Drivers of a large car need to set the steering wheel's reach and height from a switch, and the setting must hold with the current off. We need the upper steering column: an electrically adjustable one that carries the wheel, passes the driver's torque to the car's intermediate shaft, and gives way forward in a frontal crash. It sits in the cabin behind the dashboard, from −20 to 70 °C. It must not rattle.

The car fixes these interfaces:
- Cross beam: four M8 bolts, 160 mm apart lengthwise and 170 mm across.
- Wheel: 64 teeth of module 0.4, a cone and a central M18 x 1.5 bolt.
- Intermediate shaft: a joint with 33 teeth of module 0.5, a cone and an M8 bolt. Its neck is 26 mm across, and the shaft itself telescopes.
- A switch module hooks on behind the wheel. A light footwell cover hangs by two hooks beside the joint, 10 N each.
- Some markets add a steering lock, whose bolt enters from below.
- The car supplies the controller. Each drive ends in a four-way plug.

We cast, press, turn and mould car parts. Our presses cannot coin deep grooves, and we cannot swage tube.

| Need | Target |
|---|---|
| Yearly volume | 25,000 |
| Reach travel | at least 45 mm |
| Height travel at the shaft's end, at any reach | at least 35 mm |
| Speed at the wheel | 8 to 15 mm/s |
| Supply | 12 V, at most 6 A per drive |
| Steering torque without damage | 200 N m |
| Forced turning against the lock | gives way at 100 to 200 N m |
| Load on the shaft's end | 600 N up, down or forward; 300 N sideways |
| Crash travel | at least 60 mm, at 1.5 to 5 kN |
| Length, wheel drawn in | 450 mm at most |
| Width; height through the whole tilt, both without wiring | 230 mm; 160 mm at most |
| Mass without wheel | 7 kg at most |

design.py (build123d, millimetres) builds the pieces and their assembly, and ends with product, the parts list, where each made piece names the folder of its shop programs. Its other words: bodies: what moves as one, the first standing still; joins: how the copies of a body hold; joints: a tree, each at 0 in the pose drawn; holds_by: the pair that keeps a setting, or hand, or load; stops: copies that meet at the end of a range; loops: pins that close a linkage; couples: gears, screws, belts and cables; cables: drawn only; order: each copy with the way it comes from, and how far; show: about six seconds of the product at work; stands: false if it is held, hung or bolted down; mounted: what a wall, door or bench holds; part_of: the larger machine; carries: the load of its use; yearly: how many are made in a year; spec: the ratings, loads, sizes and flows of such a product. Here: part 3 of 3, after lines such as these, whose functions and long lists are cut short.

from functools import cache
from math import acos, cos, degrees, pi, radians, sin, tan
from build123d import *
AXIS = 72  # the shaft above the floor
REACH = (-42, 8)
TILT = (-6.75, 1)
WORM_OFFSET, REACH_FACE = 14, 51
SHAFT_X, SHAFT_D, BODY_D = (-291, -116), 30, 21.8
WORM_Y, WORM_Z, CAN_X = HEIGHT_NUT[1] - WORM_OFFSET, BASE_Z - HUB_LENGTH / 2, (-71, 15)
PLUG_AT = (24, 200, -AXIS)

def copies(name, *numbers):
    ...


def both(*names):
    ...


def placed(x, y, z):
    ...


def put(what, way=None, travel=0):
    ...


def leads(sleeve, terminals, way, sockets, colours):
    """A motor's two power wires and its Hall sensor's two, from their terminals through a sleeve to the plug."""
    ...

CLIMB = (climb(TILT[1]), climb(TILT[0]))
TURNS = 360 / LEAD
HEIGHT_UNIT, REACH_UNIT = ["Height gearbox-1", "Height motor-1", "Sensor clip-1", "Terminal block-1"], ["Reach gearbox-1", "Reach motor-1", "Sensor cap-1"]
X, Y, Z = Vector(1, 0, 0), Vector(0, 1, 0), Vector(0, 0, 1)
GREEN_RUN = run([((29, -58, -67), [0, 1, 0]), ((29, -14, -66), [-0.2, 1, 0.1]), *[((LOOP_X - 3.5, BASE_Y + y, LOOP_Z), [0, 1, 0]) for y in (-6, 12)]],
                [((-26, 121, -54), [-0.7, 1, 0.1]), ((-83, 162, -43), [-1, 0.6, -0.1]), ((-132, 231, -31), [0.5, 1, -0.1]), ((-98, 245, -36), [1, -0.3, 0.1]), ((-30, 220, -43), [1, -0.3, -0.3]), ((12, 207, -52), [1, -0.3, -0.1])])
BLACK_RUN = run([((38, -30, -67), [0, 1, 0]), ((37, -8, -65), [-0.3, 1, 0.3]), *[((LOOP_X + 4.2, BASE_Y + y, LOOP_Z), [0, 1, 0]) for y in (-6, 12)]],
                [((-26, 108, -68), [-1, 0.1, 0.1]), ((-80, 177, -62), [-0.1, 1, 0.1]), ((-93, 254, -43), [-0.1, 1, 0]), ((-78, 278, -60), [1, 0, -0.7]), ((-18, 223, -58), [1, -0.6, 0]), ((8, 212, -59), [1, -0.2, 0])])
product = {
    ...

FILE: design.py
    "cables": [  # the wires of a sleeve share its centre line
        {"d": 8, "finish": "#0b7a66 plastic", "through": GREEN_RUN},
        {"d": 6.5, "finish": "black plastic", "through": BLACK_RUN},
        *leads(GREEN_RUN, [(19, y, WORM_Z - 11.5) for y in (-80, -77, -74.5, -72.5)], [1, 0, 0], [(PLUG_AT[0], PLUG_AT[1], z - AXIS) for z in (6, 21, 11, 16)], ("#5a2a20", "#9bb030", "#503060", "#202020")),
        *leads(BLACK_RUN, [(REACH_FACE, -45, z) for z in (-63, -60, -57, -55)], [-1, 0, 0], [(PLUG_AT[0] + 2, PLUG_AT[1] + 12.5, z - AXIS) for z in (9, 24, 14, 19)], ("#d08030", "#3a3040", "#9bb030", "#202020")),
    ],
    "order": [
        {"group": "shaft", "steps": [
            put(["Upper shaft-1"]), put(["Bearing inner ring-1", "Bearing outer ring-1"], X, 130), put(["Retaining ring-1"], X, 130), put(["Tolerance ring-1"], X, 130), put(["Lock ring-1"], X, 130),
            put(["Middle inner ring-1", "Middle outer ring-1"], X, 60), put(["Shaft tube-1"], X, 30)]},
        {"group": "jacket", "steps": [
            put(["Jacket-1"]), put(["Bearing cup-1"], -Z, 60), put(["Jacket floor-1"], -Z, 20), put(["Nut fork-1"], -Z, 20),
            put(["@shaft"], -X, 230), put(["Wave spring-1"], -X, 70), put(["Cup ring-1"], -X, 70)]},
        {"group": "output", "steps": [put(["Lower shaft-1"]), put(["Glide sleeve-1"], -X, 50), put(["Lower inner ring-1", "Lower outer ring-1"], X, 100), put(["Lower circlip-1"], X, 100)]},
        {"group": "carriage", "steps": [
            put(["Carriage-1"]), put(["Pivot bush-1"], -Y, 15), put(["Pivot bush-2"], Y, 15), put(both("Slide shoe"), -Z, 50),
            put(copies("Clamp button", 1, 2, 3, 4), Z, 15), put(copies("Clamp spring", 1, 2, 3, 4), Z, 15), put(copies("Clamp button", 5, 6, 7, 8), Z, 15)]},
        *[{"group": f"adjuster {n}", "steps": [put(copies("Adjuster", n)), *[put(copies(name, n), way, 15) for name in ("Pad spring", "Pad shim", "Pressure pad")]]}
          for n, way in enumerate((Z, Z, Y), 1)],
        {"group": "fixed pad", "steps": [put(["Pad screw-1"]), put(["Pressure pad-4"], -Y, 15)]},
        {"group": "column", "steps": [
            put(["Guide housing-1"]), put(both("Gib"), -Z, 70), put(["Side screw-1"], -Y, 20), put(["Side screw-2"], Y, 20), put(["@jacket"], -Z, 80),
            put(["Base plate-1"], -Z, 50), put(copies("Base screw", 1, 2, 3, 4), -Z, 25), put(["@adjuster 1"], -Z, 20), put(["@adjuster 2"], -Z, 20),
            put(["@output"], X, 150), put(["Boss ring-1"], X, 100),
            put(["Barrel nut-1"], Y, 70), put(["Reach screw-1"], X, 130), put([*REACH_UNIT, "Reach hub-1"], X, 90), put(["Cable clip-1"], -Z, 20), put(both("Foot screw"), -Z, 30),
            put(["Washer-2"], X, 30), put(["Lock nut-2"], X, 30), put(["Shaft guard-1"], Z, 15), put(copies("Pan screw", 9, 10), Z, 20),
            put(["@carriage"], Z, 80), put(["Pivot screw-1"], -Y, 30), put(["Pivot screw-2"], Y, 30), put(["Stop pin-1"], Y, 50), put(["@fixed pad"], Y, 50)]},
        {"group": "preload", "steps": [put(["Preload nut-1"]), put(["Nut spring-1"], Z, 15)]},
        put(["Main bracket-1"]), put(["@column"], X, 380),
        put(both("Shear pin"), -Z, 80),  # their noses draw the loose carriage into place; the press is backed on its arms
        put(["Tear plate-1"], Z, 30), put(copies("Pan screw", 1, 2, 3, 4, 5, 6), Z, 30),
        put(copies("Gib screw", 1, 2, 3, 4), -Z, 80),  # each is screwed in until its buttons' stubs meet, then turned back 30 degrees
        {"put": ["@adjuster 3"], "path": [[0, -16, 0], [0, 0, -5], [0, -60, 0]]},  # it is set last, against the clamped carriage
        put(["Nut block-1"], -Y, 80), put(["Height nut-1"], -Y, 80), put(["Nut block-2"], -Y, 60), put(["Push-on washer-1"], -Y, 50),
        {"put": ["@preload"], "path": [[0, 0, -3.8], [35, 0, 0], [0, -70, 0]]},
        {"put": ["Stop screw-1"], "path": [[0, 0, -8], [-40, 0, 0]]},  # it lies in the nut until the height screw picks it up; a ring spanner then holds it
        put(["Height screw-1"], -Z, 80), put([*HEIGHT_UNIT, "Height hub-1"], -Z, 50), put(copies("Pan screw", 11, 12), -Z, 30), put(["Washer-1"], -Z, 20), put(["Lock nut-1"], -Z, 20),
        put(["Front bracket-1"], Z, 80), put(copies("Pan screw", 7, 8), Z, 20), put(["Black plug-1"], Z, 40), put(["Orange plug-1"], Z, 40),
    ],
    "show": [
        {"move": {"reach drive": -40 * TURNS}, "seconds": 1.5},
        {"move": {"height drive": CLIMB[1] * TURNS * 0.95}, "seconds": 1.2},
        {"move": {"height drive": CLIMB[0] * TURNS * 0.95}, "seconds": 1.3},
        {"move": {"steer": 360}, "seconds": 1},
        {"move": {"reach drive": 0, "height drive": 0}, "seconds": 1.5},
    ],
    "carries": [{"on": ["Upper shaft-1"], "newtons": 300}],  # the wheel, and a driver who leans on it
    "spec": {
        "volts": 12, "watts": 84, "size": [403, None, None],
        "loads": [{"on": "Upper shaft-1", "newtons": newtons, "way": way, "at": placed(SHAFT_X[0], 0, 0)} for newtons, way in ((600, [0, 0, -1]), (600, [0, 0, 1]), (600, [1, 0, 0]), (300, [0, 1, 0]))],
        "mates": [["Upper shaft-1", "M18x1.5"], ["Lower shaft-1", "M8"]],
        "work": [{"drive": "reach drive", "by": "motor", "out": "reach", "travel": REACH[1] - REACH[0], "newtons": 350, "rated": 600},
                 {"drive": "height drive", "by": "motor", "out": "height", "travel": TILT[1] - TILT[0], "newtons": 45000, "rated": 1200}],
    },
}
